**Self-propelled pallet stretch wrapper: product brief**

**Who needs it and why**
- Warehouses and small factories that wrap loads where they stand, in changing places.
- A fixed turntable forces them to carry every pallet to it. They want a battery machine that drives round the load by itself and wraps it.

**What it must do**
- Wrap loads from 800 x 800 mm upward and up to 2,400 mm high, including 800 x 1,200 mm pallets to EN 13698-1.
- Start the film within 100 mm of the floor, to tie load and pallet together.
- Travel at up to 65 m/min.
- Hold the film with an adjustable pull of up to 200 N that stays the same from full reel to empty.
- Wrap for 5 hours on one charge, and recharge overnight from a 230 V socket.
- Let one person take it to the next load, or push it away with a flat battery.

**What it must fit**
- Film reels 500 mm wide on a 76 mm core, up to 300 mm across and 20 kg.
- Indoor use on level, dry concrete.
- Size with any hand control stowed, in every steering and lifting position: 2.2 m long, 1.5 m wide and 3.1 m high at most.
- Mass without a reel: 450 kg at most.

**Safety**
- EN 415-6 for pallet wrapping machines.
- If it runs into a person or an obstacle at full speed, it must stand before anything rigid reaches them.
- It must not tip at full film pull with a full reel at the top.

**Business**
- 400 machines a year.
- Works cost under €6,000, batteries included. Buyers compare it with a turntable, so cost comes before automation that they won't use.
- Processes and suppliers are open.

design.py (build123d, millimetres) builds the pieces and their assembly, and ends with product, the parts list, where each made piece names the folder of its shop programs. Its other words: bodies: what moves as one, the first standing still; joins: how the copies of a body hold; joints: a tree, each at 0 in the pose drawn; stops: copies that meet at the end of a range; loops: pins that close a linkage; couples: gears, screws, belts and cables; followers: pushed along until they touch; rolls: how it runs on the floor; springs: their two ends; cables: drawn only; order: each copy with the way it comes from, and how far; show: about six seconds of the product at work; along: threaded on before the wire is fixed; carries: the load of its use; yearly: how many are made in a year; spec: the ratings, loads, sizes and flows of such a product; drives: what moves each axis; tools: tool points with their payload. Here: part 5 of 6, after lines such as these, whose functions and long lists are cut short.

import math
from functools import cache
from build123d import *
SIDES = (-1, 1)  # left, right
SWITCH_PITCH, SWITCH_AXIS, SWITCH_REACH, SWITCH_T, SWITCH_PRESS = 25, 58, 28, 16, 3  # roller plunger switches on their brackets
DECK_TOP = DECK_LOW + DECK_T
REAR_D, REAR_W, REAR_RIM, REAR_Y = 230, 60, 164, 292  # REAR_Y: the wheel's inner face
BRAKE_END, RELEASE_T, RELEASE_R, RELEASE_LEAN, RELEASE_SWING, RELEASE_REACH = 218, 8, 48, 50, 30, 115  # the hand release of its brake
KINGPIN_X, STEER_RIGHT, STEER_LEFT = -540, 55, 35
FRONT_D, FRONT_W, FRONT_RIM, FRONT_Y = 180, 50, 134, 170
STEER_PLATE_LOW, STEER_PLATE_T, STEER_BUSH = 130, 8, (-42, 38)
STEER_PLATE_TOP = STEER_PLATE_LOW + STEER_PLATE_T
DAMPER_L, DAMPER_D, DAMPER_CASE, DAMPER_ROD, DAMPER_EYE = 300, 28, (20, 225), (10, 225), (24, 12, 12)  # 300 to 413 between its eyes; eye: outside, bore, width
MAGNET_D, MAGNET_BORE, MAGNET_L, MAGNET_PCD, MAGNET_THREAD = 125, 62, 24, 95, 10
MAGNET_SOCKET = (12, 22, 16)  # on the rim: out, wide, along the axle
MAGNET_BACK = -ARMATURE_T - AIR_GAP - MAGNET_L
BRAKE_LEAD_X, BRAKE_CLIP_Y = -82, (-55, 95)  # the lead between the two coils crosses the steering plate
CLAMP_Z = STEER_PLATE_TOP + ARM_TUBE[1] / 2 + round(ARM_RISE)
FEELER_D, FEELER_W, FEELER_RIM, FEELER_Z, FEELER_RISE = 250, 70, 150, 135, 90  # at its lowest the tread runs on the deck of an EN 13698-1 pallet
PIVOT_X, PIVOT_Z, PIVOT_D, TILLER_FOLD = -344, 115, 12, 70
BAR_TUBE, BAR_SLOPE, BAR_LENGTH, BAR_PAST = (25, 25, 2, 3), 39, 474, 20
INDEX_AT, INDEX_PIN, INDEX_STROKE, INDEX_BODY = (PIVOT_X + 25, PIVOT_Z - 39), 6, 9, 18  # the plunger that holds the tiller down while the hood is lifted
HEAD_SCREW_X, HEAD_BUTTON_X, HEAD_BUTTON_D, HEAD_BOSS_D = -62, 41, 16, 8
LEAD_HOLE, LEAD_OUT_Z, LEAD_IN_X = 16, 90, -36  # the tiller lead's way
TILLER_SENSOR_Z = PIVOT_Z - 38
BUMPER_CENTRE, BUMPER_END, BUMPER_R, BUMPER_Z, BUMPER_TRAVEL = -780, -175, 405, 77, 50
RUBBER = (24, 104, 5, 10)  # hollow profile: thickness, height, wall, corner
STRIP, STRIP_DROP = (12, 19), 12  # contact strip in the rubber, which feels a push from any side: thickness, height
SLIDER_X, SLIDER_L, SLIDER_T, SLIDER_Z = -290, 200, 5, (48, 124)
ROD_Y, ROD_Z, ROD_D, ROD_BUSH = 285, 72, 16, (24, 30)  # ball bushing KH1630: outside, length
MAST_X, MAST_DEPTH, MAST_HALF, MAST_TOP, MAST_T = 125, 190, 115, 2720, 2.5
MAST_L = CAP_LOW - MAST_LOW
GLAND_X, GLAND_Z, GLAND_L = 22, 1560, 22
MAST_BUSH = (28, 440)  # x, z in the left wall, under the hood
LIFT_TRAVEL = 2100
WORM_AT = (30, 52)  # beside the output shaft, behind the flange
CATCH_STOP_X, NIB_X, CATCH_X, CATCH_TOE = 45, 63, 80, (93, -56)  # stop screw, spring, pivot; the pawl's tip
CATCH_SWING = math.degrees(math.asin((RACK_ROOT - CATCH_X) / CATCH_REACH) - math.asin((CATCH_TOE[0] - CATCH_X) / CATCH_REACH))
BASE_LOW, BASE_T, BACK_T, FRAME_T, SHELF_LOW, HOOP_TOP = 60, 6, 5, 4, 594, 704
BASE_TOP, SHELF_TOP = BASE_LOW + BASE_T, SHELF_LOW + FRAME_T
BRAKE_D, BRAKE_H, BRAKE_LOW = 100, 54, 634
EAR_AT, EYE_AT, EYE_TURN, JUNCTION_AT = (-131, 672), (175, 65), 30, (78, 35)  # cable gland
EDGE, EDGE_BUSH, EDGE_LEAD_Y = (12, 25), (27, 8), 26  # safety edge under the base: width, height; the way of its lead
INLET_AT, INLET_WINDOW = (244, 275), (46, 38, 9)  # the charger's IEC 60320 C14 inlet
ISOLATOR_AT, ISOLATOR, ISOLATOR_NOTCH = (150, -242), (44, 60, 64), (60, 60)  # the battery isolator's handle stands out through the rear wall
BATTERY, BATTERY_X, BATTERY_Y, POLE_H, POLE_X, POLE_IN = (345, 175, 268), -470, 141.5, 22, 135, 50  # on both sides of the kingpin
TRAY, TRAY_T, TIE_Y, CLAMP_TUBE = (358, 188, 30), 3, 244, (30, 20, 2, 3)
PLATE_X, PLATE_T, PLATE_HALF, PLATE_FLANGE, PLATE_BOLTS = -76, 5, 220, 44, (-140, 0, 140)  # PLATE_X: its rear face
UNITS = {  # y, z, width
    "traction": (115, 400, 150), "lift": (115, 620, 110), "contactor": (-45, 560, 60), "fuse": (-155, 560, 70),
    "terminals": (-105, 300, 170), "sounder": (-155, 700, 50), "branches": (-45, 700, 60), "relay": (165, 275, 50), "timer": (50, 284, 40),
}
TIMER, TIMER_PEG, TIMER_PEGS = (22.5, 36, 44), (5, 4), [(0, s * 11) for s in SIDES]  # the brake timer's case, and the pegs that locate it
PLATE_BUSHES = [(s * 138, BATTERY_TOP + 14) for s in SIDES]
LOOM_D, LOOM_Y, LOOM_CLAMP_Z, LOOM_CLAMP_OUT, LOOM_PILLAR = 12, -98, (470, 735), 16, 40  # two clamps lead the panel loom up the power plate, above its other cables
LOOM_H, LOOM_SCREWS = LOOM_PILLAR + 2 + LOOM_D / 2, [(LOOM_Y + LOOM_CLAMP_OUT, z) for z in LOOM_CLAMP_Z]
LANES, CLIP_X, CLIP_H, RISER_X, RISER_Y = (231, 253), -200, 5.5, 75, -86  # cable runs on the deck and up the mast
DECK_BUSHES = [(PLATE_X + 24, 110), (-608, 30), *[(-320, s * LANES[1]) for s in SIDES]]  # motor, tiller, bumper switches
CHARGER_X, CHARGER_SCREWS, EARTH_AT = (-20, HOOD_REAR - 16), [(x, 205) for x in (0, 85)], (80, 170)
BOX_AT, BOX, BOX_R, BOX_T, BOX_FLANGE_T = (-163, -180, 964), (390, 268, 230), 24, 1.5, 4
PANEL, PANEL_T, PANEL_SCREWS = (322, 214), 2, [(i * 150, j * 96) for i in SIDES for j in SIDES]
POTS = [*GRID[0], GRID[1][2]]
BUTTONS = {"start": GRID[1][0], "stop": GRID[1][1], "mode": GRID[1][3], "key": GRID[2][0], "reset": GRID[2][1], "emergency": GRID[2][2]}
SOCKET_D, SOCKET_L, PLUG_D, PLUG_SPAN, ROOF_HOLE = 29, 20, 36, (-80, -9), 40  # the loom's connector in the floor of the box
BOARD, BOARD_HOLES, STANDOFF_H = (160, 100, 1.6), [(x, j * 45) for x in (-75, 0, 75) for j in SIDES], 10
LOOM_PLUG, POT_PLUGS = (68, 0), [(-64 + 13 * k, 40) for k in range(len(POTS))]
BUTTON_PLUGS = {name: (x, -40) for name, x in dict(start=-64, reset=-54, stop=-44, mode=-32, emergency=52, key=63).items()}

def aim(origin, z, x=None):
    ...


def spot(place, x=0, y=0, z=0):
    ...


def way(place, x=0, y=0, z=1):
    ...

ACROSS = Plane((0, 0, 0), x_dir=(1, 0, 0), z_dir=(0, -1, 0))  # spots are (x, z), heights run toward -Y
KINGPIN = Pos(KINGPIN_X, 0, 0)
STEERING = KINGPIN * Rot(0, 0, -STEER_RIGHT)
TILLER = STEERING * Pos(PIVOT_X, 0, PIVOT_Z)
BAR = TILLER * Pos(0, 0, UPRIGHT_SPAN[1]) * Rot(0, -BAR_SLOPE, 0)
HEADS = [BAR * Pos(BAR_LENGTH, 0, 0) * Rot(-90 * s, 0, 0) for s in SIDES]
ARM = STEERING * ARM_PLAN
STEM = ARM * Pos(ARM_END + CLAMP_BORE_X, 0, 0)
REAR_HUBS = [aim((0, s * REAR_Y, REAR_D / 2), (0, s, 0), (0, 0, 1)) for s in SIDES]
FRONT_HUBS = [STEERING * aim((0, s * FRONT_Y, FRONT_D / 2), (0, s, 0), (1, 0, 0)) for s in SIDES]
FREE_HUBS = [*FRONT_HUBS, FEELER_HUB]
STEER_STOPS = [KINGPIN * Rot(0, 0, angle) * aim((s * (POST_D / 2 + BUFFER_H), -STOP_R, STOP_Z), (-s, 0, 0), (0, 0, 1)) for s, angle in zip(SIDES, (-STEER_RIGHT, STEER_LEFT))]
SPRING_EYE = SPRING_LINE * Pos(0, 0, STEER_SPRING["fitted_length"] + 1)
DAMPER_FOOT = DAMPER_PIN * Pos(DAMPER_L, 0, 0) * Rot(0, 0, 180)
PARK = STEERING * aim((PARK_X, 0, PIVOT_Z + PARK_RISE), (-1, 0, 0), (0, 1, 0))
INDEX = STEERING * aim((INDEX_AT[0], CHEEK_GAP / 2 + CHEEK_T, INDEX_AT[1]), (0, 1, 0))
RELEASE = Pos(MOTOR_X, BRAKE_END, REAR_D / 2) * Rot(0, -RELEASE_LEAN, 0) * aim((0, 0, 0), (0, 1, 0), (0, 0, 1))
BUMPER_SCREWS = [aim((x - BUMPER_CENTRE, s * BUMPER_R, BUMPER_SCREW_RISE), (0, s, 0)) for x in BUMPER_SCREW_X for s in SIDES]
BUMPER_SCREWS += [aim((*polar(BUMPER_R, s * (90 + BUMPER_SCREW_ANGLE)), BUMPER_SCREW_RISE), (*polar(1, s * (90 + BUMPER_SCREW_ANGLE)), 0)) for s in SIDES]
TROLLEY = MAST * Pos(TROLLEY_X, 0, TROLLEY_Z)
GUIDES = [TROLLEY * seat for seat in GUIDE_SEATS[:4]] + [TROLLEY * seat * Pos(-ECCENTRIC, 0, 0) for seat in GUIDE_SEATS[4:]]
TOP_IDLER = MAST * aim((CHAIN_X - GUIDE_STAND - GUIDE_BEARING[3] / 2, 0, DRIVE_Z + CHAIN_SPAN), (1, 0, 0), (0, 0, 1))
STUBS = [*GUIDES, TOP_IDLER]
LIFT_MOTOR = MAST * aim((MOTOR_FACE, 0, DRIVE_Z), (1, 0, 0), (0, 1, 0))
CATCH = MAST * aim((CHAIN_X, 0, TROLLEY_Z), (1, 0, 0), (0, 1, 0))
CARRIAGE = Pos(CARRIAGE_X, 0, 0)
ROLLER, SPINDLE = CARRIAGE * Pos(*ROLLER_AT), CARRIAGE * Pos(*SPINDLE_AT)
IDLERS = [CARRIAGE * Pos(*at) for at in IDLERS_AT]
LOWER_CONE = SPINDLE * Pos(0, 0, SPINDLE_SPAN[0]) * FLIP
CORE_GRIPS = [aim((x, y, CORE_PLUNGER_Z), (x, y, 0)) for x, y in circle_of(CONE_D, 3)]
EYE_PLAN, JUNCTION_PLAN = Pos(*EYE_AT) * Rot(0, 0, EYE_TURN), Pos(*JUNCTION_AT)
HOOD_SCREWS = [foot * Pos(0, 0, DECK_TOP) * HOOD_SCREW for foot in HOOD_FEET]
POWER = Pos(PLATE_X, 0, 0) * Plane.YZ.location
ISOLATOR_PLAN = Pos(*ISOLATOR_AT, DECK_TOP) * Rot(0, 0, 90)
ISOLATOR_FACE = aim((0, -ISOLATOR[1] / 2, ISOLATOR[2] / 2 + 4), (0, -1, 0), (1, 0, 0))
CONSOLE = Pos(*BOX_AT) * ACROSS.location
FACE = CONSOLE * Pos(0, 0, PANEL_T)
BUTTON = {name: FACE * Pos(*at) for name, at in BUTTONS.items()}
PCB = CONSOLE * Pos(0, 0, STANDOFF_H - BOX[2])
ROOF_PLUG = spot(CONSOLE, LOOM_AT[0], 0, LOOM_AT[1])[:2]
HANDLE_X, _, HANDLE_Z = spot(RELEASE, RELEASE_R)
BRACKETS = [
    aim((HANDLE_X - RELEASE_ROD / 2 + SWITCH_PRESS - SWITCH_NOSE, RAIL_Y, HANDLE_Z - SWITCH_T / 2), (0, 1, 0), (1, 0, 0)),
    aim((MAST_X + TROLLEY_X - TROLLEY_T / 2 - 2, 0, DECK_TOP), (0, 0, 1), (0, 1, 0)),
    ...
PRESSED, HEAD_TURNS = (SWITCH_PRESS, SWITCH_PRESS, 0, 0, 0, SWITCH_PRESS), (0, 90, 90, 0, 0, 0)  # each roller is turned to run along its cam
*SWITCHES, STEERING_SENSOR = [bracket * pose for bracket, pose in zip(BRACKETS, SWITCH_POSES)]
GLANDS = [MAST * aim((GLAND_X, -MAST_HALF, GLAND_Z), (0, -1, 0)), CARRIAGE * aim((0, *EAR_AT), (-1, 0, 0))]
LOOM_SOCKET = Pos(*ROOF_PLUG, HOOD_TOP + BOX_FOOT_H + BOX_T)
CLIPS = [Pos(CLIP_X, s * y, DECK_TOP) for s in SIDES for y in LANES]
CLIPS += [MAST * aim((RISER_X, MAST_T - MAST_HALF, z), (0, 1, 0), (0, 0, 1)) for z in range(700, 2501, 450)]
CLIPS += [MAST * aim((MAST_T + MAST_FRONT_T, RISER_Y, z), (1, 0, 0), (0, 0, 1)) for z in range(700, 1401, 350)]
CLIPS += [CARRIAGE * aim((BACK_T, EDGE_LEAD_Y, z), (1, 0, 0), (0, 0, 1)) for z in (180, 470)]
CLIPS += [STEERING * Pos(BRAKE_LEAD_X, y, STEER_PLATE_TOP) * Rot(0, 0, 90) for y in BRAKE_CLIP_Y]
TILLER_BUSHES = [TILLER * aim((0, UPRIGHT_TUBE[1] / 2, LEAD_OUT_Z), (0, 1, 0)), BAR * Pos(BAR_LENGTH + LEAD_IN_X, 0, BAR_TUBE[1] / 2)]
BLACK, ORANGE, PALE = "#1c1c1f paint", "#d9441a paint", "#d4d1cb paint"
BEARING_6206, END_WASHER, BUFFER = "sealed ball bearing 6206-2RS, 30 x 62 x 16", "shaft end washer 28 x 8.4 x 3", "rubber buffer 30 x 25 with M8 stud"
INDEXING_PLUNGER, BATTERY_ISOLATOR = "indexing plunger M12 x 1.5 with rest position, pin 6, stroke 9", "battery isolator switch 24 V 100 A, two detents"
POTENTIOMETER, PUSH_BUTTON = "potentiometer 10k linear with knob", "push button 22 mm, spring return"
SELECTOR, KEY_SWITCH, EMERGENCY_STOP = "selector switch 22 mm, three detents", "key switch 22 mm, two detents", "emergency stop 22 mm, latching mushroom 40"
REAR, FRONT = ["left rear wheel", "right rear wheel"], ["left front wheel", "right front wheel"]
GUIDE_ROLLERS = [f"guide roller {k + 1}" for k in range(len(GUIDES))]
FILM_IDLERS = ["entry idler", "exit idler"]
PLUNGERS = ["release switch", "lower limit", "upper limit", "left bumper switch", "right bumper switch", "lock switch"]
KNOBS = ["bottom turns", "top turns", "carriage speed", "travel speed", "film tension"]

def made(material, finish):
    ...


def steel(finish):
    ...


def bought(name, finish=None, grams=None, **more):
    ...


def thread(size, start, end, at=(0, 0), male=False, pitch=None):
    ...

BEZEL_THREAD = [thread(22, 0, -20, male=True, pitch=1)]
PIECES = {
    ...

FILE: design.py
    "Spindle tube": (1, "reel spindle", made("aluminium 6061-T6", BLACK)),
    "Upper cone": (1, "reel spindle", made("acetal (POM)", "black plastic")),
    "Cone screw": (2, "reel spindle", bought("ISO7380 M4x12", "blackened steel")),
    "Upper drag washer": (1, "carriage", bought("thrust washer 36 x 25.3 x 2", "bronze", 8, material="sintered bronze")),
    "Drag spring": (1, "carriage", made("spring steel", "blackened steel")),
    "Spindle washer": (1, "carriage", bought("shaft end washer 40 x 8.4 x 3", "zinc steel", 28)),
    "Spindle screw, thread lock": (1, "carriage", bought("ISO7380 M8x16")),
    "Photocell": (1, "carriage", bought("diffuse photoelectric sensor, 2 m range, PNP, 10 to 30 V", "black plastic", 60)),
    "Junction box": (1, "carriage", bought("junction box 60 x 45 x 35 with four keyed M8 sockets", "grey plastic", 70)),
    "Shelf screw": (4, "carriage", bought("ISO4762 M4x8")),
    "Cable gland": (2, ["frame", "carriage"], bought("cable gland M12 x 1.5, polyamide, for 3 to 7 mm", "black plastic", 5, threads=[thread(12, 0, -8, male=True, pitch=1.5)])),
    "Coiled cable": (1, "frame", bought("coiled polyurethane cable 7 x 0.34 mm2, reaches 1.5 m", "black rubber", 150, material="TPU")),
    "Gland nut": (1, "frame", bought("gland lock nut M12 x 1.5", "black plastic", 1, threads=[thread(12, 0, 4.5, pitch=1.5)])),
    "Hood": (1, "frame", made("ABS", "#e4e2dc plastic")),
    "Hood seat": (3, "frame", bought("rubber washer 30 x 8 x 3", "black rubber", 3, material="rubber EPDM")),
    "Hood washer": (3, "frame", bought("large washer ISO 7093 M8", "zinc steel", 6)),
    "Hood screw": (3, "frame", bought("ISO7380 M8x20")),
    "Hood buffer": (2, "frame", bought(BUFFER, "black rubber", 35, threads=[thread(8, 0, -10, male=True)])),
    "Hood buffer nut": (2, "frame", bought("ISO4035 M8")),
    "Battery tray": (2, "frame", steel(BLACK)),
    "Tray liner": (2, "frame", bought("self-adhesive EPDM sponge rubber strip 20 x 5, cut to length", "black rubber", 18, material="foam")),
    "Battery": (2, "frame", bought("sealed gel lead-acid traction battery 12 V 110 Ah", "dark grey plastic", 36000)),
    "Battery clamp": (1, "frame", steel(BLACK)),
    "Tie rod": (2, "frame", bought("ROD M8x315")),
    "Tie rod nut": (2, "frame", bought("ISO4032 M8")),
    "Battery clamp nut": (2, "frame", bought("ISO7040 M8")),
    "Power plate": (1, "frame", made("aluminium 5052-H32", "aluminium")),
    "Power plate screw": (3, "frame", bought("ISO4762 M8x16")),
    "Traction controller": (1, "frame", bought("four-quadrant PWM motor controller 24 V 45 A with brake output", "black plastic", 700)),
    "Lift controller": (1, "frame", bought("reversing PWM motor controller 24 V 20 A with an inhibit input for each way", "black plastic", 350)),
    "Main contactor": (1, "frame", bought("DC contactor 80 A with mirror contact, coil 24 V 0.4 A", "grey plastic", 400)),
    "Fuse holder": (1, "frame", bought("fuse holder with 50 A main fuse", "black plastic", 90)),
    "Branch fuse block": (1, "frame", bought("blade fuse block with two feed studs: fuses 20 A, 20 A and 5 A", "black plastic", 70)),
    "Edge relay": (1, "frame", bought("two-channel safety relay for 8k2 edges, 24 V 2 W, contacts 2 A", "#f0c020 plastic", 110)),
    "Brake timer": (1, "frame", bought("solid-state timer relay 24 V 5 A with varistor, one pulse of 1 s when its input opens", "grey plastic", 60)),
    "Terminal strip": (1, "frame", bought("plug-in terminal strip, 32 poles, keyed, 10 A", "green plastic", 220)),
    "Sounder": (1, "frame", bought("piezo sounder 24 V 20 mA", "black plastic", 40)),
    "Unit screw": (18, "frame", bought("ISO4762 M4x8")),
    "Loom pillar": (2, "frame", bought("spacer sleeve 15 x 6.4 x 40", "aluminium", 16, material="aluminium 6061-T6")),
    "Loom clamp": (2, "frame", bought("rubber-lined cable clamp DIN 3016-1, 12 x 15", "zinc steel", 9)),
    "Loom clamp screw": (2, "frame", bought("ISO4762 M6x55")),
    "Loom clamp nut": (2, "frame", bought("ISO7040 M6")),
    "Charger": (1, "frame", bought("sealed on-board battery charger 24 V 15 A with IEC C14 inlet and drive inhibit", "aluminium", 2200)),
    "Charger screw": (2, "frame", bought("ISO4762 M4x8")),
    "Battery isolator": (1, "frame", bought(BATTERY_ISOLATOR, "black plastic", 200)),
    "Isolator handle": (1, "isolator", bought(BATTERY_ISOLATOR, "#d23a3a plastic", 20)),
    "Isolator screw": (2, "frame", bought("ISO4762 M4x8")),
    "Earth lug": (1, "frame", bought("toothed ring terminal M5, tinned copper", "steel", 0.5, material="copper")),
    "Earth screw": (1, "frame", bought("ISO4762 M5x8")),
    "Cable clip": (16, ["frame"] * 12 + ["carriage"] * 2 + ["steering"] * 2, bought("self-adhesive cable clip 19 x 19, for 8 mm", "black plastic", 1, material="PA6")),
    "Cable bush": (10, ["frame"] * 7 + ["steering"] + ["carriage"] * 2, bought("push-in cable grommet 22 x 17", "black rubber", 3, material="rubber EPDM")),
    "Box shell": (1, "frame", made("steel DC01", PALE)),
    "Box back": (1, "frame", made("steel DC01", PALE)),
    "Box flange": (1, "frame", steel(PALE)),
    "Box nut": (4, "frame", bought("CLINCH M6")),
    "Loom socket": (1, "frame", bought("keyed circular panel socket 29 mm, 24 poles, 5 A", "black plastic", 25, threads=[thread(SOCKET_D, 0, -SOCKET_L, male=True, pitch=1.5)])),
    "Loom socket nut": (1, "frame", bought("panel socket lock nut M29 x 1.5", "black plastic", 2, threads=[thread(SOCKET_D, 0, 5, pitch=1.5)])),
    "Loom plug": (1, "frame", bought("keyed circular cable plug 29 mm, 24 poles, 5 A, with cord grip", "black plastic", 55, threads=[thread(SOCKET_D, PLUG_SPAN[1], -SOCKET_L, pitch=1.5)])),
    "Box foot": (4, "frame", bought("polyamide spacer 30 x 6.5 x 15", "black plastic", 12, material="PA6")),
    "Box washer": (4, "frame", bought("heavy washer 30 x 6.4 x 3", "zinc steel", 16)),
    "Box screw": (4, "frame", bought("ISO4762 M6x30")),
    "Board standoff": (6, "frame", bought("STANDOFF M3x10")),
    "Control board": (1, "frame", made("FR4", "green plastic")),
    "Board screw": (6, "frame", bought("ISO4762 M3x6")),
    "Panel frame": (1, "frame", made("foam", "#2b2a2d plastic")),
    "Panel": (1, "frame", made("aluminium 5052-H32", "#5f93ab paint")),
    "Panel screw": (4, "frame", bought("ISO7380 M4x8", "zinc steel")),
    "Potentiometer": (5, "frame", bought(POTENTIOMETER, "steel", 18, threads=[thread(10, -PANEL_T, 7, male=True, pitch=0.75)])),
    "Potentiometer nut": (5, "frame", bought("ISO4035 M10x0.75")),
    "Knob": (5, KNOBS, bought(POTENTIOMETER, "aluminium", 14)),
    "Button bezel": (3, "frame", bought(PUSH_BUTTON, "chrome", 20, threads=BEZEL_THREAD)),
    "Start button": (1, "start button", bought(PUSH_BUTTON, "#1f7a66 plastic", 4)),
    "Stop button": (1, "stop button", bought(PUSH_BUTTON, "#d23a3a plastic", 4)),
    "Reset button": (1, "reset button", bought(PUSH_BUTTON, "#e6cf4a plastic", 4)),
    "Selector bezel": (1, "frame", bought(SELECTOR, "black plastic", 20, threads=BEZEL_THREAD)),
    "Selector knob": (1, "mode selector", bought(SELECTOR, "black plastic", 8)),
    "Key switch bezel": (1, "frame", bought(KEY_SWITCH, "chrome", 20, threads=BEZEL_THREAD)),
    "Key switch barrel": (1, "key switch", bought(KEY_SWITCH, "blackened steel", 30)),
    "Emergency stop bezel": (1, "frame", bought(EMERGENCY_STOP, "#f0c020 plastic", 20, threads=BEZEL_THREAD)),
    "Emergency stop button": (1, "emergency stop", bought(EMERGENCY_STOP, "#e0301e plastic", 18)),

    "Emergency stop plate": (1, "frame", bought("self-adhesive yellow emergency stop plate 52 x 60", "#f0c020 plastic", 3)),
    "Contact block": (6, "frame", bought("switch contact block 1 NO + 1 NC, 24 V 6 A, with ring nut", "dark grey plastic", 30, threads=[thread(22, 0, -22, pitch=1)])),
}


def copies(name, *numbers):
    return [f"{name}-{k}" for k in numbers or range(1, PIECES[name][0] + 1)]


def bodies():
    found = {}
    for name, (count, owners, _) in PIECES.items():
        owners = [owners] if isinstance(owners, str) else owners
        for k, copy in enumerate(copies(name)):
            found.setdefault(owners[k * len(owners) // count], []).append(copy)
    return found


def joined(how, copy, *others):
    return [[other, copy, how] for other in others]


def paired(how, firsts, seconds):
    return [[first, second, how] for first, second in zip(firsts, seconds)]


def hinge(name, on, place, **more):
    return {"name": name, "type": "hinge", "on": on, "moves": name, "at": spot(place), "axis": way(place), **more}


def slide(name, on, place, travel, **more):
    return {**hinge(name, on, place), "type": "slide", "range": travel, **more}


ABOVE, BELOW, AHEAD, BEHIND, LEFT, RIGHT = [0, 0, 1], [0, 0, -1], [-1, 0, 0], [1, 0, 0], [0, -1, 0], [0, 1, 0]
FLANKS = {1: LEFT, 2: RIGHT}


def put(what, side=None, travel=80, **more):
    names = [what] if isinstance(what, str) else what
    names = [copy for name in names for copy in (copies(name) if name in PIECES else [name])]
    return {"put": names, **({"from": side, "travel": travel} if side else {}), **more}


def group(name, *steps):
    return {"group": name, "steps": list(steps)}


def back(place):
    return way(place, z=-1)


def bearing(kind, k):
    return [f"{kind} bearing inner-{k}", f"{kind} bearing outer-{k}"]


def fit_free_wheel(k, *wheel, then=()):
    hub = FREE_HUBS[k - 1]
    built = group(f"wheel {k}", put(wheel), put(bearing("Wheel", 2 * k - 1), back(hub)), put(f"Wheel spacer-{k}", way(hub)), put(bearing("Wheel", 2 * k), way(hub)), *then)
    return [built, put(f"@wheel {k}", way(hub)), put(f"Axle washer-{k}", way(hub)), put(f"Axle screw, thread lock-{k}", way(hub))]


def fit_braked_wheel(k):
    out, inward, rear = way(FRONT_HUBS[k - 1]), back(FRONT_HUBS[k - 1]), way(STEERING, 1, 0, 0)
    built = group(f"front brake {k}", put(f"Front brake-{k}"), put(f"Brake carrier-{k}", inward), put(copies("Front brake screw, thread lock")[4 * k - 4 : 4 * k], inward))
    armature = [put(f"Front brake armature-{k}", inward), put(copies("Armature screw, thread lock")[3 * k - 3 : 3 * k], inward)]
    return [
        put(f"Carrier key-{k}", rear, 20), built, put(f"@front brake {k}", out, 130), put(f"Carrier set screw, thread lock-{k}", rear, 20),
        *fit_free_wheel(k, f"Front wheel-{k}", f"Front tyre-{k}", then=armature),
    ]


def fit_stub(k, wheel, n):
    out = way(STUBS[k - 1])
    built = group(f"stub {k}", put(wheel), put(bearing("Guide", k), out), put(f"Guide bush-{n}", back(STUBS[k - 1])))
    return [built, put(f"@stub {k}", out), put(f"Guide washer-{k}", out), put(f"Guide screw, thread lock-{n}", out)]


def fit_eccentric(k, n):
    built = group(f"stub {k}", put(f"Guide roller-{k}"), put(bearing("Guide", k), AHEAD), put(f"Eccentric bush-{n}", AHEAD), put(f"Guide spacer-{n}", BEHIND))
    return [built, put(f"@stub {k}", AHEAD), put(f"Guide washer-{k}", AHEAD), put(f"Eccentric screw, thread lock-{n}", AHEAD)]


def fit_switch(k, sensor=None):
    at, face = BRACKETS[k - 1], way(BRACKETS[k - 1], 0, -1, 0)
    built = group(f"switch {k}", put(f"Switch bracket-{k}"), put(sensor or [f"Limit switch-{k}", f"Switch plunger-{k}"], face), put(copies("Switch screw", 2 * k - 1, 2 * k), face))
    return [built, put(f"@switch {k}", way(at)), put(copies("Switch bracket screw", 2 * k - 1, 2 * k), way(at))]


def fit_slider(k):
    sleeves, bushes = ([put(copies(name, 4 * k - n, 4 * k - n + 2), side, 40) for n, side in ((3, AHEAD), (2, BEHIND))] for name in ("Slider sleeve", "Slider bush"))
    built = group(f"slider {k}", put(f"Bumper slider-{k}"), *sleeves, put(f"Bumper cam-{k}", ABOVE), *bushes)
    return [built, put(f"@slider {k}", ABOVE, 120), put(f"Band screw-{k}", FLANKS[k]), put(f"Band nut-{k}", path=[[0, 14 * FLANKS[3 - k][1], 0], [0, 0, 60]])]


def fit_idler(k, side):
    built = group(
        f"idler {k}", put(f"Idler tube-{k}"), put(bearing("Roller", 2 * k + 1), BELOW), put(f"Idler shaft-{k}", ABOVE, 560), put(bearing("Roller", 2 * k + 2), ABOVE),
        put(f"Idler spacer-{2 * k - 1}", BELOW), put(f"Idler spacer-{2 * k}", ABOVE),
    )
    return [built, put(f"@idler {k}", side, 300)]


def mast_side(k, half, *bars):
    inward = FLANKS[3 - k]
    return group(f"mast side {k}", put(half), put([f"Mast track-{k}", *bars], inward, 120), put(copies("Cap lug", 2 * k - 1, 2 * k), ABOVE))


STEER_SIDE = {1: way(STEERING, 0, -1, 0), 2: way(STEERING, 0, 1, 0)}
DECK_CLIPS, SIDE_CLIPS, FRONT_CLIPS, CARRIAGE_CLIPS, STEERING_CLIPS = (copies("Cable clip")[first:last] for first, last in ((0, 4), (4, 9), (9, 12), (12, 14), (14, 16)))
ORDER = [
    # Chassis
    put("Deck"), put("Side rail", BELOW), put("Cross member", BELOW, 150), put(["Spring anchor", "Stop lug", "Damper lug"], BELOW), put(["Hood bracket", "Wheel arch"], ABOVE), put("Battery tray", ABOVE),
    put("Counterweight", ABOVE), put("Counterweight screw", BELOW), put("Sprocket guard", ABOVE), put("Sprocket guard screw", ABOVE),
    put(copies("Cable bush", 1, 2, 3, 4), ABOVE), put(DECK_CLIPS, ABOVE), put(copies("Lift buffer", 1, 2), ABOVE), *[put(f"Steering stop-{k}", way(at), 20) for k, at in enumerate(STEER_STOPS, 1)],
    group("spring eye", put("Spring eye bolt"), put("Eye bolt nut-1", way(SPRING_EYE))), put("@spring eye", back(SPRING_EYE)), put("Eye bolt nut-2", way(SPRING_EYE), 40),
    *fit_switch(2),
    # Steering and feeler
    group(
        "steering", put("Steering plate"), put("Kingpin", ABOVE), put("Steering post", ABOVE), put("Spring bracket", ABOVE), put("Spring lug", ABOVE), put("Drawbar cheek", BELOW),
        put("Front axle", STEER_SIDE[1], 300), put("Stop bar", STEER_SIDE[1]), put("Tiller stop block", ABOVE), put("Tiller buffer", way(PARK)),
        put("Tiller sensor", STEER_SIDE[2]), put(["Indexing plunger", "Indexing pin"], STEER_SIDE[2]), put("Cable bush-8", ABOVE), put(STEERING_CLIPS, ABOVE),
        *fit_braked_wheel(1), *fit_braked_wheel(2),
        group(
            "feeler", put("Feeler arm"), put("Feeler arm sleeve", ABOVE), put("Feeler clamp", way(ARM, 1, 0, 0)), put("Feeler stem", BELOW, 200), put("Axle washer-4", ABOVE), put("Axle screw, thread lock-4", ABOVE),
            group("feeler screw", put("Feeler clamp screw"), put("Feeler lock nut", way(ARM, -1, 0, 0))), put("@feeler screw", way(ARM, 1, 0, 0)), *fit_free_wheel(3, "Feeler wheel-1", "Feeler tyre-1"),
        ),
        put("@feeler", ABOVE), put("Feeler arm screw", ABOVE),
    ),
    group("housing", put("Steering housing"), put(bearing("Kingpin", 1), BELOW), put("Kingpin sleeve", ABOVE), put(bearing("Kingpin", 2), ABOVE)),
    put("@housing", BELOW), put("Housing screw", ABOVE), put("@steering", BELOW, 300),
    put("Kingpin ring", ABOVE), put("Corner cam", ABOVE), put("Cam screw, thread lock", ABOVE), put("Steering spring", BELOW, 150),  # stretched and hooked in at right lock, then drawn tight by its eye bolt
    group("damper", put(["Steering damper", "Damper rod"]), put("Damper pivot", ABOVE)), put("@damper", BELOW, 120), put("Damper washer", BELOW), put("Damper screw, thread lock", BELOW),
    *fit_switch(7, "Steering sensor-1"), *fit_switch(6), *fit_switch(4), *fit_switch(5), *fit_switch(1),
    # Bumper
    *[step for k, side in FLANKS.items() for step in (put(f"Bumper bracket-{k}", side), put(copies("Bumper bracket screw", 2 * k - 1, 2 * k), side))],
    group(
        "bumper", put("Bumper band"), *fit_slider(1), *fit_slider(2), put("Bumper rubber", AHEAD, 1100),
        put("Bumper contact strip", in_place="threaded"),
        *[
            step for k, (at, screw) in enumerate(zip(BUMPER_SCREWS, copies("Slider screw") + copies("Bumper screw")), 1)
            for step in (put(f"Bumper ferrule-{k}", way(at)), put(screw, way(at)), put(f"Bumper nut-{k}", back(at), 30))
        ],
        put("Bumper washer", BELOW), put("Bumper spring", BELOW), put("Spring collar", BELOW), put("Bumper rod", BEHIND, 270),
    ),
    put("@bumper", BELOW, 150), put(copies("Bumper rod screw")[:4], AHEAD, 30), put(copies("Bumper rod screw")[4:], BEHIND, 30),
    # Traction
    put(["Transaxle", "Half shaft", "Brake release lever"], BELOW, 200), put("Transaxle bolt", BELOW), put("Brake release handle", RIGHT, 200), put("Wheel key", ABOVE, 20),
    *[
        step for k, side in FLANKS.items() for step in (
            put([f"Rear wheel-{k}", f"Rear tyre-{k}"], side), put(f"Hub washer-{k}", side), put(f"Hub bolt, thread lock-{k}", side),
            put(f"Wheel guard-{k}", side, 160), put(copies("Guard screw", 2 * k - 1, 2 * k), side),
        )
    ],
    # Mast and lift
    group(
        "mast", put("Mast front"), put("Cover nut", BEHIND), put("Motor plate", AHEAD), mast_side(1, "Left mast half"), put("@mast side 1", LEFT), mast_side(2, "Right mast half", "Catch rack"), put("@mast side 2", RIGHT), put("Mast foot", BELOW),
        put("Cable bush-7", LEFT), put("Cable gland-1", LEFT), put("Gland nut", path=[[0, 110, 0], [200, 0, 0]]),
        put(SIDE_CLIPS, path=[[0, 106, 0], [200, 0, 0]]), put(FRONT_CLIPS, path=[[20, 0, 0], [0, -RISER_Y, 0], [200, 0, 0]]),
    ),
    put("@mast", ABOVE, 200), put("Mast bolt", ABOVE), put("Mast nut", BELOW),
    group(
        "lift drive", put(["Lift gearmotor", "Lift output shaft"]), put("Sprocket key", RIGHT), put("Drive sprocket", BEHIND),
        put("Sprocket washer", BEHIND), put("Sprocket screw, thread lock", BEHIND),
    ),
    put("@lift drive", AHEAD), put("Gearmotor screw, thread lock", AHEAD, 100),
    group(
        "trolley", put("Trolley"), put("Trolley neck", BEHIND), put("Chain arm", AHEAD), put("Catch lug", AHEAD),
        *[step for k in range(1, 5) for step in (*fit_stub(k, f"Guide roller-{k}", k), *fit_eccentric(k + 4, k))],
        group("catch", put("Catch pivot"), put("Catch lever", AHEAD), put("Chain attachment link", AHEAD), put("Link cover", BEHIND), put("Link screw", AHEAD), put("Link nut", BEHIND)),
        put("Catch seat screw", BELOW, 30), put("Catch spring", BELOW, 30), put("@catch", BELOW, 40), put("Catch washer", AHEAD), put("Catch pivot screw", AHEAD),
        group("catch stop", put("Catch stop screw"), put("Catch stop nut", BELOW)), put("@catch stop", ABOVE),
    ),
    put("@trolley", ABOVE, MAST_L),
    group(
        "cap", put("Mast cap"), put(copies("Lift buffer", 3, 4), BELOW), *fit_switch(3), put("Tension screw", ABOVE), put("Tension lock nut", BELOW),
        group("tensioner", put("Chain tensioner"), *fit_stub(9, "Top sprocket", 5)), put("@tensioner", BELOW),
    ),
    put("@cap", ABOVE, 140), put("Cap screw", ABOVE), put("Lift chain", in_place="threaded"),  # one end goes in with the trolley; the second link is closed behind a window
    put("Mast cover", AHEAD), put("Cover screw", AHEAD),
    # Film carriage
    group(
        "carriage", put("Carriage base"), put("Carriage back", ABOVE), put("Carriage shelf", BEHIND), put("Carriage hoop", BEHIND),
        *fit_idler(1, LEFT), *fit_idler(2, RIGHT), put(copies("Idler screw, thread lock", 1, 2), BELOW), put(copies("Idler screw, thread lock", 3, 4), ABOVE, 30),
        group(
            "brake roller", put("Roller shaft"), put("Roller disc-1", BELOW), put("Roller tube", ABOVE, 640), put("Roller disc-2", ABOVE, 120), put("Roller cover", ABOVE, 640),
            put(bearing("Roller", 1), BELOW), put(bearing("Roller", 2), ABOVE, 100), put("Brake key", BEHIND),
            put("Upper bearing housing", ABOVE, 100), put("Brake spacer", ABOVE), put(["Film brake", "Film brake rotor"], ABOVE), put("Brake screw", ABOVE),
        ),
        put("@brake roller", path=[[0, 0, 7], [0, -160, 0]]),
        put("Upper housing screw-1", path=[[0, 0, -30], [-40, 280, 0]]), put(copies("Upper housing screw", 2, 3), path=[[0, 0, -30], [0, -280, 0]]),
        put("Lower bearing housing", BELOW), put("Lower housing screw", BELOW),
        put("Spindle post", ABOVE), put("Spindle bolt, thread lock", BELOW), put("Drag washer", ABOVE, 520),
        group("spindle", put("Spindle tube"), put("Lower cone", BELOW), put("Upper cone", ABOVE), put("Cone screw", BEHIND), *[put(f"Core plunger-{k}", way(LOWER_CONE * at)) for k, at in enumerate(CORE_GRIPS, 1)]),
        put("@spindle", ABOVE, 520), put("Upper drag washer", ABOVE), put("Drag spring", ABOVE), put("Spindle washer", ABOVE), put("Spindle screw, thread lock", ABOVE),
        put("Junction box", RIGHT, 200), put("Photocell", ABOVE), put("Shelf screw", ABOVE, 130), put("Cable gland-2", AHEAD),
        put(copies("Cable bush", 9, 10), ABOVE, 30), put(CARRIAGE_CLIPS, BEHIND, 30), put("Carriage safety edge", BELOW),
    ),
    put("@carriage", BEHIND), put("Carriage bolt, thread lock", BEHIND, 30), put("Coiled cable", LEFT),
    # Supply and power stages
    group(
        "power plate", put("Power plate"), put("Hood buffer", ABOVE), put("Hood buffer nut", BELOW, 20), put(copies("Cable bush", 5, 6), BEHIND),
        put(["Traction controller", "Lift controller", "Main contactor", "Fuse holder", "Branch fuse block", "Edge relay", "Brake timer", "Terminal strip", "Sounder"], BEHIND), put("Unit screw", BEHIND),
        put("Loom pillar", BEHIND), put("Loom clamp", BEHIND), put("Loom clamp screw", BEHIND), put("Loom clamp nut", AHEAD),
    ),
    put("@power plate", ABOVE), put("Power plate screw", ABOVE), put("Charger", ABOVE), put("Charger screw", ABOVE), put("Earth lug", ABOVE), put("Earth screw", ABOVE),
    put(["Battery isolator", "Isolator handle"], ABOVE), put("Isolator screw", ABOVE),
    put("Tray liner", ABOVE), put("Tie rod", ABOVE), put("Tie rod nut", ABOVE, 320), put("Battery", ABOVE, 320), put("Battery clamp", ABOVE), put("Battery clamp nut", ABOVE),
    # Hood and control box
    group(
        "control box", put("Box shell"), put("Box nut", path=[[0, 0, 40], [0, -260, 0]]), put("Box back", RIGHT), put("Box flange", LEFT), put("Board standoff", RIGHT),
        put("Loom socket", path=[[0, 0, 60], [-60, 0, 0], [0, -200, 0]]), put("Loom socket nut", BELOW),
        put("Control board", LEFT, 240), put("Board screw", LEFT, 240), put("Panel frame", LEFT),
        group(
            "panel", put("Panel"), put("Emergency stop plate", LEFT), put("Potentiometer", RIGHT), put("Potentiometer nut", LEFT), put("Knob", LEFT),
            *[put([f"Button bezel-{k}", f"{name} button-1"], LEFT) for k, name in enumerate(("Start", "Stop", "Reset"), 1)],
            put(["Selector bezel", "Selector knob"], LEFT), put(["Key switch bezel", "Key switch barrel"], LEFT), put(["Emergency stop bezel", "Emergency stop button"], LEFT), put("Contact block", RIGHT),
        ),
        put("@panel", LEFT, 100), put("Panel screw", LEFT),
    ),
    group("hood", put("Hood"), put("Box foot", ABOVE), put("@control box", ABOVE), put("Box washer", BELOW), put("Box screw", BELOW), put("Loom plug", BELOW)),
    *[put(f"Hood seat-{k}", way(at), 20) for k, at in enumerate(HOOD_SCREWS, 1)], put("@hood", ABOVE, 640),
    *[put(f"{name}-{k}", way(at), 30) for k, at in enumerate(HOOD_SCREWS, 1) for name in ("Hood washer", "Hood screw")],
    # Tiller
    group(
        "tiller", put("Tiller upright"), put("Tiller sleeve", STEER_SIDE[1]), put("Tiller spring arm", way(STEERING, 1, 0, 0)), put("Tiller bar", ABOVE), put("Crossbar", STEER_SIDE[1], 220), put("Head boss", STEER_SIDE[1]),
        *[put(f"Tiller grommet-{k}", way(at), 20) for k, at in enumerate(TILLER_BUSHES, 1)],
        *[put(f"{name}-{k}", side, 200) for k, side in STEER_SIDE.items() for name in ("Head shell", "Head screw", "Tiller button", "Grip")],
    ),
    put("@tiller", path=[way(PARK, z=75), [0, 0, 300], way(PARK, z=600)]), put("Tiller pin", STEER_SIDE[1], 60), put("Tiller pin clip", ABOVE, 30), put("Tiller spring", STEER_SIDE[1]),  # stretched and hooked in
]

# Screws in tapped metal are set with thread lock, except those of hood, panel, board and earth
JOINS = [
    # MIG welds
    *joined("weld", "Deck-1", *copies("Side rail"), "Cross member-1", "Spring anchor-1", *copies("Stop lug"), *copies("Hood bracket"), *copies("Wheel arch"), *copies("Battery tray")),
    *joined("weld", "Cross member-1", *copies("Side rail")), *joined("weld", "Side rail-1", "Damper lug-1"),
    *joined("weld", "Steering plate-1", "Kingpin-1", "Steering post-1", "Spring bracket-1", "Spring lug-1", *copies("Drawbar cheek")),
    *[join for cheek in copies("Drawbar cheek") for join in joined("weld", cheek, "Front axle-1", "Stop bar-1", "Tiller stop block-1")],
    *joined("weld", "Feeler arm-1", "Feeler clamp-1", *copies("Feeler arm sleeve")),
    *joined("weld", "Tiller upright-1", "Tiller sleeve-1", "Tiller spring arm-1", "Tiller bar-1"), *joined("weld", "Tiller bar-1", "Crossbar-1", "Head boss-1"),
    *paired("weld", copies("Slider sleeve"), copies("Bumper slider", 1, 1, 1, 1, 2, 2, 2, 2)), *paired("weld", copies("Bumper cam"), copies("Bumper slider")),
    *joined("weld", "Mast front-1", "Motor plate-1", "Left mast half-1", "Right mast half-1"),
    *joined("weld", "Mast foot-1", "Mast front-1", "Left mast half-1", "Right mast half-1"),
    *joined("weld", "Left mast half-1", "Mast track-1", *copies("Cap lug", 1, 2)), *joined("weld", "Right mast half-1", "Mast track-2", "Catch rack-1", *copies("Cap lug", 3, 4)),
    *paired("weld", copies("Mast track"), copies("Cap lug", 2, 4)),
    *joined("weld", "Trolley-1", "Trolley neck-1", "Chain arm-1"), *joined("weld", "Chain arm-1", "Catch lug-1"),
    *joined("weld", "Carriage base-1", "Carriage back-1", "Carriage hoop-1"),
    *joined("weld", "Carriage back-1", "Carriage shelf-1", "Carriage hoop-1"), *joined("weld", "Carriage hoop-1", "Carriage shelf-1"),
    # TIG welds
    *joined("weld", "Roller tube-1", *copies("Roller disc")), *joined("weld", "Roller shaft-1", *copies("Roller disc")), *joined("weld", "Box shell-1", "Box back-1", "Box flange-1"),
    # Bearing seats and other pressed pieces
    *joined("press", "Steering housing-1", *copies("Kingpin bearing outer")),
    *paired("press", copies("Wheel bearing outer"), [wheel for wheel in (*copies("Front wheel"), "Feeler wheel-1") for _ in range(2)]),
    *paired("press", copies("Guide bearing outer"), [*copies("Guide roller"), "Top sprocket-1"]),
    *paired("press", copies("Roller bearing outer")[2:], copies("Idler tube", 1, 1, 2, 2)),
    *joined("press", "Roller shaft-1", *copies("Roller bearing inner", 1, 2)), *paired("press", copies("Slider bush"), copies("Slider sleeve")),
    *joined("press", "Box shell-1", *copies("Box nut")), *joined("press", "Box back-1", *copies("Board standoff")), *joined("press", "Mast front-1", *copies("Cover nut")),
    *paired("press", copies("Cable bush"), [*["Deck-1"] * 4, *["Power plate-1"] * 2, "Left mast half-1", "Steering plate-1", "Carriage base-1", "Carriage shelf-1"]),
    *paired("press", copies("Tiller grommet"), ["Tiller upright-1", "Tiller bar-1"]), *joined("press", "Crossbar-1", *copies("Grip")),
    *paired("clamp", copies("Spring collar"), copies("Bumper rod")), *paired("snap", copies("Tiller button"), copies("Head shell")),
    *joined("press", "Cable gland-1", "Coiled cable-1"),  # the cap nut of a gland squeezes its seal onto the cable, at the carriage too
    # Bonded
    *joined("glue", "Roller tube-1", "Roller cover-1"), *joined("glue", "Box flange-1", "Panel frame-1"), *joined("glue", "Panel-1", "Emergency stop plate-1"),
    *paired("glue", copies("Hood seat"), copies("Hood bracket")), *paired("glue", copies("Tray liner"), copies("Battery tray")),
    *joined("glue", "Bumper rubber-1", "Bumper contact strip-1"), *joined("glue", "Carriage base-1", "Carriage safety edge-1"), *joined("glue", "Carriage back-1", *CARRIAGE_CLIPS),
    *joined("glue", "Deck-1", *DECK_CLIPS), *joined("glue", "Left mast half-1", *SIDE_CLIPS), *joined("glue", "Mast front-1", *FRONT_CLIPS), *joined("glue", "Steering plate-1", *STEERING_CLIPS),
]

JOINTS = [
    *[hinge(name, "frame", aim(spot(at), RIGHT)) for name, at in zip(REAR, REAR_HUBS)],
    hinge("steering", "frame", KINGPIN * Pos(0, 0, DECK_TOP), range=[0, STEER_RIGHT + STEER_LEFT]),
    hinge("damper case", "frame", DAMPER_FOOT), {**hinge("damper rod", "damper case", DAMPER_FOOT * Plane.YZ.offset(DAMPER_CASE[1]).location), "type": "slide"},
    *[hinge(name, "steering", aim(spot(at), STEER_SIDE[2])) for name, at in zip(FRONT, FRONT_HUBS)],
    slide("feeler height", "steering", STEM * Pos(0, 0, CLAMP_Z), [0, FEELER_RISE], moves="feeler stem", holds_by=["Feeler clamp screw-1", "Feeler stem-1"]),
    hinge("feeler wheel", "feeler stem", STEM * Pos(0, 0, FEELER_Z)),
    hinge("tiller", "steering", TILLER * ACROSS.location, range=[0, TILLER_FOLD]),
    slide("tiller hold-down", "steering", INDEX, [-INDEX_STROKE, 0], after={"tiller": TILLER_FOLD}, holds_by=["Indexing plunger-1", "Indexing pin-1"]),
    hinge("brake release", "frame", RELEASE, range=[0, RELEASE_SWING], holds_by=["Transaxle-1", "Brake release lever-1"]),
    hinge("isolator", "frame", ISOLATOR_PLAN * ISOLATOR_FACE, range=[0, 90], holds_by=["Battery isolator-1", "Isolator handle-1"]),
    slide("bumper", "frame", aim((SLIDER_X, 0, ROD_Z), BEHIND), [0, BUMPER_TRAVEL]),
    slide("lift", "frame", TROLLEY, [0, LIFT_TRAVEL], moves="carriage"),
    hinge("lift shaft", "frame", LIFT_MOTOR), hinge("top sprocket", "frame", TOP_IDLER),
    hinge("chain catch", "carriage", CATCH * Pos(CATCH_X, 0), range=[0, CATCH_SWING], holds_by="load"),
    *[hinge(name, "carriage", at) for name, at in zip(GUIDE_ROLLERS, GUIDES)],
    hinge("brake roller", "carriage", ROLLER * Pos(0, 0, SHELF_LOW)), hinge("reel spindle", "carriage", SPINDLE * Pos(0, 0, BASE_TOP)),
    *[hinge(name, "carriage", at * Pos(0, 0, BASE_TOP)) for name, at in zip(FILM_IDLERS, IDLERS)],
    *[slide(name, "frame", at, [pressed - SWITCH_PRESS - 1, pressed]) for name, at, pressed in zip(PLUNGERS, SWITCHES, PRESSED)],
    *[hinge(name, "frame", FACE * Pos(*at), range=[-135, 135], holds_by=[f"Potentiometer-{k}", f"Knob-{k}"]) for k, (name, at) in enumerate(zip(KNOBS, POTS), 1)],
    *[slide(f"{name} button", "frame", BUTTON[name], [-4, 0]) for name in ("start", "stop", "reset")],
    slide("emergency stop", "frame", BUTTON["emergency"], [-4, 0], holds_by=["Emergency stop bezel-1", "Emergency stop button-1"]),
    hinge("mode selector", "frame", BUTTON["mode"], range=[0, 110], holds_by=["Selector bezel-1", "Selector knob-1"]),
    hinge("key switch", "frame", BUTTON["key"], range=[-90, 0], holds_by=["Key switch bezel-1", "Key switch barrel-1"]),
]


def lead(d, *points, finish="black rubber", body="frame"):
    """A cable through corner points, each rounded to four diameters; a body's name among them holds the points that follow."""
    held = []
    for point in points:
        if isinstance(point, str):
            body = point
        else:
            held.append((body, Vector(*point)))
    runs = [b - a for (_, a), (_, b) in zip(held, held[1:])]
    through = [(*held[0], runs[0])]
    for k, ((owner, corner), before, after) in enumerate(zip(held[1:], runs, runs[1:])):
        room = min(before.length * (0.9 if k == 0 else 0.48), after.length * (0.9 if k == len(runs) - 2 else 0.48))
        reach = min(max(4 * d * math.tan(math.radians(before.get_angle(after) / 2)), d), room)
        through += [(owner, corner - before.normalized() * reach, before), (owner, corner + after.normalized() * reach, after)]
    through.append((*held[-1], runs[-1]))
    return {"d": d, "finish": finish, "through": [[owner, [round(v, 2) for v in at], [round(v, 4) for v in run.normalized()]] for owner, at, run in through]}


def wired(*points, height=24):
    """Points (y, z) at the height of the terminals on the power plate."""
    return [spot(POWER, y, z, height) for y, z in points]


def along_deck(y, layer, pole, end=None):
    """The way through a clip, round the power plate and up into the terminal strip, or to another end."""
    x, z = PLATE_X + 37, LANE_Z + 7 * layer
    return [(CLIP_X + 40, y, LANE_Z), (x, y, z), (x, pole, z), (x, pole, end or STRIP_Z - 20)]


def from_tiller(side, layer, pole):
    """The way under the steering plate, up past the kingpin, and between the batteries."""
    (u, v), (x, y), z, lane = STEER_BUSH, DECK_BUSHES[1], DECK_TOP + 16 - 3 * side, LANES[0] - 1.9 * side
    below = [spot(STEERING, -200, 28 - 3 * side, 118), spot(STEERING, u, v - 3 * side, 114), spot(STEERING, u, v - 3 * side, 156 + 3 * side)]
    above = [(x + 3 * side, y, 162 + 3 * side), (x + 3 * side, y, z + 4), (x + 40, ALLEY, z), (TRAY_END, ALLEY, z), (TRAY_END, lane, LANE_Z)]
    return [*below, "frame", *above, *along_deck(lane, layer, pole)]


def from_front_brake(side, rise):
    """The way out of a front brake's plug."""
    x, y = -MAGNET_D / 2 - MAGNET_SOCKET[0], side * (FRONT_Y + MAGNET_BACK + MAGNET_L / 2)
    return [spot(STEERING, x - out, y, FRONT_D / 2 + rise) for out in (0, 26)]


def over_steering_plate(side):
    """The way from a front brake up to its clip."""
    y, z = BRAKE_CLIP_Y[side > 0], STEER_PLATE_TOP + CLIP_H
    return [*from_front_brake(side, 4), spot(STEERING, BRAKE_LEAD_X, y + side * 38, z)]


def to_brake_timer():
    """The way beside the tiller's leads, and from below into the timer."""
    (u, v), (x, y), z, lane, (pole, middle, _) = STEER_BUSH, DECK_BUSHES[1], DECK_TOP + 25, 272, UNITS["timer"]
    below = [spot(STEERING, -90, 100, 112), spot(STEERING, u + 5, v, 112), spot(STEERING, u + 5, v, 164)]
    above = [(x, y - 5, 170), (x, y - 5, z + 4), (x + 40, ALLEY, z), (TRAY_END, ALLEY, z), (TRAY_END, lane, LANE_Z + 11)]
    return [*below, "frame", *above, *along_deck(lane, 6, pole, middle - TIMER[1] / 2)]


def from_pole(side):
    return [(POST_X, side * POST_Y, POLE_Z), (POST_X + 60, side * POST_Y, POLE_Z), (PLATE_X - 70, side * POLE_Y, POLE_Z)]


def into_mast(dx, dz, y):
    """The way from the terminal strip through the bush in the mast's left wall."""
    x, z, pole = MAST_X + MAST_BUSH[0] + dx, MAST_BUSH[1] + dz, -150 - 2 * dx
    return [(PLATE_X + 40, pole, STRIP_Z), (60, pole, STRIP_Z), (60, pole, z), (x, pole, z), (x, y, z)]


def to_limit(switch, y):
    x, behind, z = spot(switch, z=-79)
    return [(MAST_X + RISER_X, y, z), (x - 40, behind, z), (x, behind, z), spot(switch, z=-62)]


RED, GREY = "red plastic", "grey plastic"
STRIP_Z, POLE_Z, POLE_Y = UNITS["terminals"][1], PLATE_BUSHES[1][1], PLATE_BUSHES[1][0]
LANE_Z, TRAY_END, POST_X, POST_Y = DECK_TOP + CLIP_H, BATTERY_X + TRAY[0] / 2 + 12, BATTERY_X + POLE_X + 9, BATTERY_Y - POLE_IN
CHARGER_Y, ALLEY = INLET_AT[0] - 30, 43
ISOLATOR_STUDS = [Vector(spot(ISOLATOR_PLAN, s * 10, ISOLATOR[1] / 2, 46)) for s in SIDES]
STRIP_END = Vector(BUMPER_END, BUMPER_R - RUBBER[0] + RUBBER[2] + STRIP[0] / 2, BUMPER_Z - STRIP_DROP)
CABLES = [
    # Battery circuit, 10 mm2
    lead(7, *[(BATTERY_X - POLE_X, s * (POST_Y - 9), POLE_Z) for s in SIDES]),
    lead(7, *from_pole(-1), *wired((-POLE_Y, POLE_Z), (-POLE_Y, 540), height=28), finish=RED),
    lead(7, *wired((-POLE_Y, 580), (-POLE_Y, 618), (-204, 618), (-204, 246)), ISOLATOR_STUDS[1] - (40, 0, 0), ISOLATOR_STUDS[1], finish=RED),
    lead(7, ISOLATOR_STUDS[0], ISOLATOR_STUDS[0] - (40, 0, 0), *wired((-215, 246), (-215, 640), (-110, 640), (-90, 603), (-66, 603)), finish=RED),
    *[lead(7, *wired((y, 610), (y, 680)), finish=RED) for y in (-61, -29)],
    lead(7, *wired((-24, 603), (32, 603), (32, 540), (70, 490), (70, 455)), finish=RED),
    lead(7, *from_pole(1), *wired((POLE_Y, POLE_Z), (POLE_Y, 455), height=28)),
    # Motors: traction 2 x 6 mm2 with two brake cores, lift 2 x 2.5 mm2
    lead(12, *wired((DECK_BUSHES[0][1], 345)), (*DECK_BUSHES[0], REAR_D / 2 + 50)),
    lead(4, *wired((-15, 690), (115, 690), (115, 655)), finish=RED),
    lead(4, *wired((100, 455), (100, 575))),
    lead(7, *wired((155, 575), (155, 525)), spot(LIFT_MOTOR, 155, 210, -WORM_AT[1]), spot(LIFT_MOTOR, WORM_AT[0] + 41, 210, -WORM_AT[1])),
    # Charger: plus and minus 2.5 mm2, earth to the chassis, drive inhibit
    lead(4, (-10, CHARGER_Y, 320), (-10, 195, 320), (-10, 205, 420), *wired((205, 480), (205, 710), (-15, 710)), finish=RED),
    lead(4, (2, CHARGER_Y, 320), (2, 170, 320), (2, 170, 490), *wired((170, 490), (170, 455))),
    lead(3, (EARTH_AT[0] + 40, CHARGER_Y, DECK_TOP + 20), (EARTH_AT[0] + 40, EARTH_AT[1], DECK_TOP + 8), (EARTH_AT[0] + 5, EARTH_AT[1], DECK_TOP + 2), finish="#9cc21e plastic"),
    lead(5, (-10, CHARGER_Y, STRIP_Z), (-10, -30, STRIP_Z), (PLATE_X + 40, -30, STRIP_Z), finish=GREY),
    # Control supply and signals on the power plate
    lead(4, *wired((-70, 680), (-70, 660), (-100, 625), (-100, 500), (-175, 400), (-175, STRIP_Z + 20), height=33), finish=RED),
    lead(6, *wired((140, 259), (-10, 250), (-30, 258), (-30, STRIP_Z - 20), height=12), finish=GREY),
    lead(4, *wired((80, 345), (80, 315), (20, 315), (20, 350), (-30, 350), (-30, STRIP_Z + 20), height=16)),
    lead(5, *wired((62, 345), (62, 320), (18, 320), (18, 365), (-42, 365), (-42, STRIP_Z + 20), height=30), finish=GREY),
    lead(5, *wired((78, 575), (78, 545), (-54, 400), (-54, STRIP_Z + 20), height=15), finish=GREY),
    lead(4, *wired((-66, 525), (-66, STRIP_Z + 20), height=12), finish=GREY),
    lead(4, *wired((-140, 675), (-140, 655), (-98, 610), (-98, 420), (-115, 370), (-115, STRIP_Z + 20), height=10), finish=GREY),
    # Panel loom: its loop lets the hood lift off, and hangs between the upper clamp and the plug, too short to reach deck or wheels; and a lead from each control to the board
    lead(
        LOOM_D, *wired((LOOM_Y, STRIP_Z + 20), (LOOM_Y, 355)), *wired((LOOM_Y, 415), (LOOM_Y, 795), height=LOOM_H), (5, -195, 795), (5, -195, 350), (5, -85, 350), (5, -85, 600),
        (*ROOF_PLUG, 680), spot(LOOM_SOCKET, z=PLUG_SPAN[0]), finish=GREY,
    ),
    lead(LOOM_D, spot(LOOM_SOCKET, z=15), (*ROOF_PLUG, BOX_AT[2] - 70), spot(PCB, *LOOM_PLUG, 70), spot(PCB, *LOOM_PLUG, BOARD[2]), finish=GREY),
    *[lead(3, spot(CONSOLE, x, y, -14), spot(CONSOLE, x, y, -80), spot(PCB, *plug, 50), spot(PCB, *plug, BOARD[2]), finish=GREY) for (x, y), plug in zip(sorted(POTS), POT_PLUGS)],

    *[lead(3, spot(CONSOLE, *BUTTONS[name], -48), spot(CONSOLE, *BUTTONS[name], -90), spot(PCB, *plug, 50), spot(PCB, *plug, BOARD[2]), finish=GREY) for name, plug in BUTTON_PLUGS.items()],
    # Steering sensor, lock switch, release switch, bumper switches, and the contact strip with slack for the bumper's travel
    lead(5, spot(STEERING_SENSOR, z=-62), spot(STEERING_SENSOR, z=-90), (TRAY_END - 60, 0, LANE_Z), (TRAY_END, 0, LANE_Z), (TRAY_END, -LANES[0], LANE_Z), *along_deck(-LANES[0], 0, -135)),
    lead(5, spot(SWITCHES[5], 20, 0, -52), spot(SWITCHES[5], 44, 0, -52), (-646, 0, LANE_Z), (-646, -ALLEY - 2, LANE_Z), (-590, -ALLEY, LANE_Z + 9), (TRAY_END - 6, -ALLEY, LANE_Z + 9), (TRAY_END - 6, -242, LANE_Z), *along_deck(-242, 1, -150)),
    lead(
        4, spot(SWITCHES[0], z=-62), spot(SWITCHES[0], z=-80), (-250, LANES[1] - 5, HANDLE_Z), *[(DECK_BUSHES[3][0], LANES[1] - 5, z) for z in (HANDLE_Z, DECK_TOP + 22)],
        (TRAY_END + 10, 242, LANE_Z), *along_deck(242, 5, -50),
    ),
    *[
        lead(5, spot(at, 20, 0, -50), (x, y, spot(at, z=-50)[2]), (x, y, DECK_TOP + 22), (TRAY_END + 10, y, LANE_Z), *along_deck(y, 3, pole))
        for at, (x, y), pole in zip(SWITCHES[3:], DECK_BUSHES[2:], (-165, -80))
    ],
    lead(
        3, STRIP_END, STRIP_END + (12, 0, 0), STRIP_END + (12, 0, 75), STRIP_END + (-50, -20, 85), "frame", (-270, 290, 150), (DECK_BUSHES[3][0] + 5, LANES[1], 176),
        (DECK_BUSHES[3][0] + 5, LANES[1], DECK_TOP + 14), (TRAY_END + 10, 266, LANE_Z), *along_deck(266, 4, -65), body="bumper",
    ),
    # Tiller buttons and tiller sensor, with a slack loop at the pin and at the kingpin
    *[lead(1.5, spot(at, HEAD_BUTTON_X - 8, 0, z), spot(BAR, BAR_LENGTH + 26, 0, 16.5), spot(BAR, BAR_LENGTH + 8, 0, 16.5), finish=core, body="tiller") for at, cores in zip(HEADS, (2, 4)) for z, core in zip(range(10, 10 + 3 * cores, 3), (RED, GREY) * 2)],
    lead(
        4, *[spot(BAR, BAR_LENGTH + x, 0, z) for x, z in ((8, 16.5), (LEAD_IN_X + 6, 16.5), (LEAD_IN_X - 5, 7))], spot(BAR), spot(TILLER, z=LEAD_OUT_Z + 4), spot(TILLER, 0, 50, LEAD_OUT_Z - 10),
        spot(TILLER, 10, 60, 10), "steering", spot(STEERING, PIVOT_X + 70, 50, PIVOT_Z), *from_tiller(1, 1, -110), body="tiller",
    ),
    lead(3, spot(STEERING, PIVOT_X, 46, TILLER_SENSOR_Z), spot(STEERING, PIVOT_X, 62, TILLER_SENSOR_Z), spot(STEERING, PIVOT_X + 4, 62, PIVOT_Z - 12), spot(STEERING, PIVOT_X + 70, 56, PIVOT_Z - 10), *from_tiller(-1, 2, -95), body="steering"),
    # Mast: lower limit, upper limit, and the lead to the coiled cable
    lead(5, *into_mast(0, -4, -80), (MAST_X + RISER_X, -80, MAST_BUSH[1] - 20), *to_limit(SWITCHES[1], -80)),
    lead(5, *into_mast(4, 2, -90), (MAST_X + RISER_X, -95, MAST_BUSH[1] + 20), spot(CLIPS[4], -140, 0, CLIP_H), *to_limit(SWITCHES[2], spot(CLIPS[4], z=CLIP_H)[1])),
    lead(6, *into_mast(-4, 2, RISER_Y), spot(CLIPS[9], -100, 0, CLIP_H), spot(CLIPS[11], 50, 0, CLIP_H), spot(GLANDS[0], z=-32), spot(GLANDS[0], z=GLAND_L - 12)),
    # Carriage: junction box, film brake, safety edge
    lead(6, spot(GLANDS[1], z=GLAND_L - 12), spot(GLANDS[1], z=-32), spot(CARRIAGE, 32, -70, EAR_AT[1]), spot(CARRIAGE, JUNCTION_AT[0] - 18, -25, SHELF_TOP + 20), spot(CARRIAGE * JUNCTION_PLAN, -18, -22.5, SHELF_TOP + 20), body="carriage"),
    lead(4, spot(CARRIAGE * JUNCTION_PLAN, 15, -22.5, SHELF_TOP + 20), spot(CARRIAGE * JUNCTION_PLAN, 15, -50, SHELF_TOP + 20), spot(ROLLER, -90, 0, BRAKE_LOW + 20), spot(ROLLER, -BRAKE_D / 2, 0, BRAKE_LOW + 20), body="carriage"),
    lead(4, *[spot(CARRIAGE * JUNCTION_PLAN, x, 0, SHELF_TOP + 20) for x in (30, 55)], *[spot(CARRIAGE * EYE_PLAN, x, y, SHELF_TOP + 20) for x, y in ((-34, -48), (0, -48), (0, -25))], body="carriage"),
    lead(
        4, spot(CARRIAGE, EDGE[0], EDGE_BUSH[1], BASE_LOW - 14), *[spot(CARRIAGE, *EDGE_BUSH, z) for z in (BASE_LOW - 14, BASE_TOP + 30)], spot(CLIPS[12], -30, 0, CLIP_H), spot(CLIPS[13], 50, 0, CLIP_H),
        *[spot(CARRIAGE, *EDGE_BUSH, z) for z in (SHELF_LOW - 30, SHELF_TOP + 20)], spot(CARRIAGE * JUNCTION_PLAN, -30, -16, SHELF_TOP + 20), body="carriage",
    ),
    # Front brakes, 2 x 0.5 mm2: from coil to coil, on to their timer with a slack loop at the kingpin, and the timer's own lead
    lead(4, *over_steering_plate(-1), *over_steering_plate(1)[::-1], body="steering"),
    lead(4, *from_front_brake(1, -4), *to_brake_timer(), body="steering"),
    lead(5, *wired((UNITS["timer"][0] - TIMER[0] / 2, STRIP_Z - 7), (UNITS["terminals"][0] + UNITS["terminals"][2] / 2, STRIP_Z - 7)), finish=GREY),
]

PASS = 700
